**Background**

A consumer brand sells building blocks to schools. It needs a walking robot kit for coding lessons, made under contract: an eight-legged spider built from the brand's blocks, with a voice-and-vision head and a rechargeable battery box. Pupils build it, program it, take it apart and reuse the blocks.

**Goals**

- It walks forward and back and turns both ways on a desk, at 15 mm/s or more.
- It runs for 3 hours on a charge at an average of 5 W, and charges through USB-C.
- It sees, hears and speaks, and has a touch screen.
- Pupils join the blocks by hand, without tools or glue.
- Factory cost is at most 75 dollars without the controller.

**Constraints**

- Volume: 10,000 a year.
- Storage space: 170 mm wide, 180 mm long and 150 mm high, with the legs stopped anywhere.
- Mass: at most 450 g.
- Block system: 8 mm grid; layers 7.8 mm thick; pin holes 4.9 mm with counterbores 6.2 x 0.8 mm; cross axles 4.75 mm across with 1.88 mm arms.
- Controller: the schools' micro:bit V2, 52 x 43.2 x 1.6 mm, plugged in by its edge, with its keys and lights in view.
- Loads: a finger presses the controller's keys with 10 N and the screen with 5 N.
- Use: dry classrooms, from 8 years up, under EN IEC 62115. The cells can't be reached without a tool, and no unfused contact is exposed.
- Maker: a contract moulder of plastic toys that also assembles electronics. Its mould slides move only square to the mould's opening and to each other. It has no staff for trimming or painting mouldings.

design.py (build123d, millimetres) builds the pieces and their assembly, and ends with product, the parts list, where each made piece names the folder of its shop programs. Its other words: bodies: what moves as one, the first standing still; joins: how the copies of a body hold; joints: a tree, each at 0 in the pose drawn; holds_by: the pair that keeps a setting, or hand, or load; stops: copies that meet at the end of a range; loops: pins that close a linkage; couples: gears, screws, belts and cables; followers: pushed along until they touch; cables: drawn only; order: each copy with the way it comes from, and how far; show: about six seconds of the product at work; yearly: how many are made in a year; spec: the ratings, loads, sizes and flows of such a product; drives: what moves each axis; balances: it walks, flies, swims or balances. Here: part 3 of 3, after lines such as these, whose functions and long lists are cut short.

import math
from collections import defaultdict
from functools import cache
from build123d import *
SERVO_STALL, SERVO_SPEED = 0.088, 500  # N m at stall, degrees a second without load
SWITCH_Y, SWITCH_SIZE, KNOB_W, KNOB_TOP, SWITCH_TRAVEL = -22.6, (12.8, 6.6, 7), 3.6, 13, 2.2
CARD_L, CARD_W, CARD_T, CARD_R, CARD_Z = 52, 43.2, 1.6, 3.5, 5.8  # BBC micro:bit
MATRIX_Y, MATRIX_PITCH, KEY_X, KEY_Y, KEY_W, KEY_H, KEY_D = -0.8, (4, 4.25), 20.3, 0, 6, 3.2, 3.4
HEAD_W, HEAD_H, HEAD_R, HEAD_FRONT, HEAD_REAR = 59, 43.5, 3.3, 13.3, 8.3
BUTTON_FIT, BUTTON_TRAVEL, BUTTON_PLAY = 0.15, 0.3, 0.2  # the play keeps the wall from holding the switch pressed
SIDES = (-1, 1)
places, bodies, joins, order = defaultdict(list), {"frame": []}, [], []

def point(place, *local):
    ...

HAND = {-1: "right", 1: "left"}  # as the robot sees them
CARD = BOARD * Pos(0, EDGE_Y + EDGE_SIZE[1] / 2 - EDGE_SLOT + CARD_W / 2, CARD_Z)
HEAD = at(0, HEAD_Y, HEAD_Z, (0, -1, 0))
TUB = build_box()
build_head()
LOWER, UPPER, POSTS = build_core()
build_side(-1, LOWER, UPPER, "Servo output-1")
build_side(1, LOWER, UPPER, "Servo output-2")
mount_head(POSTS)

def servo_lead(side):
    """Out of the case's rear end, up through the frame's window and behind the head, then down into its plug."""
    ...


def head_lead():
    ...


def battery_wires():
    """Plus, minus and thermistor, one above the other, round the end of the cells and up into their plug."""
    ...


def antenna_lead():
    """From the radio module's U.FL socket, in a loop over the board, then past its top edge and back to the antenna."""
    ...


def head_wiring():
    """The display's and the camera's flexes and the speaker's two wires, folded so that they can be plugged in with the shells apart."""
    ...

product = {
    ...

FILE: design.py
    # Rails: the battery gives 7.4 V, 2 A through the fuse under the board and the slide switch, which is also the stop: it cuts both servos.
    #   The USB socket gives 5 V, 1.5 A to the charger. A step-down converter gives 5 V, 3 A to the servo and sensor ports;
    #   a regulator gives 3.3 V, 0.8 A to the board's controller and, through a diode that keeps its own USB supply out, to the micro:bit.
    # Left and right servo: 5 V, 0.6 A at stall, driver inside the case, pulses from the expansion board's controller on servo
    #   ports 1 and 2, by a flat three-wire lead each. They have no brakes or encoders.
    # Head: 5 V, 0.8 A at most and I2C from sensor port 6, by a flat four-wire lead. Its step-down converter gives 3.3 V, 2 A, of which
    #   radio, amplifier, display and camera take 0.9 A at most; two regulators give the camera 2.8 V and 1.2 V, 0.3 A each.
    #   The speech chip takes 5 V and has regulators of its own.
    #   Camera, and display with touch glass: the head's processor, by a flex each. Antenna: the processor's radio, by a coaxial lead.
    #   Speaker: the head's amplifier, by two wires. Microphone and buttons sit on the head board; the microphone takes filtered 2.8 V.
    # The servos' leads are 250 long; the spare length, tied up inside the upper frame's window, is left out
    "cables": [*(servo_lead(side) for side in SIDES), head_lead(), antenna_lead(), *battery_wires(), *head_wiring()],
    "spec": {"grams": 370,
             "size": [152, 160, 134], "volts": 7.4, "watts": 5, "run_hours": 3,
             "loads": [*({"joint": f"{hand} servo", "newton_metres": SERVO_STALL} for hand in HAND.values()),
                       {"on": "Controller-1", "newtons": 10, "way": [0, 0, -1], "at": point(CARD, KEY_X, KEY_Y, CARD_T)},  # a finger on its keys
                       {"on": "Screen-1", "newtons": 5, "way": [0, 1, 0], "at": point(HEAD, 0, 0, HEAD_FRONT)}]},  # a finger on the glass
    "order": order,
    "show": [{"move": {"power switch": SWITCH_TRAVEL}, "seconds": 0.4},
             {"move": {"talk button": BUTTON_TRAVEL}, "seconds": 0.2}, {"move": {"talk button": 0}, "seconds": 0.2},
             {"move": {"left servo": -900, "right servo": -900}, "seconds": 3.2, "steady": True},
             {"move": {"left servo": -1350, "right servo": -450}, "seconds": 2.4, "steady": True}],
}
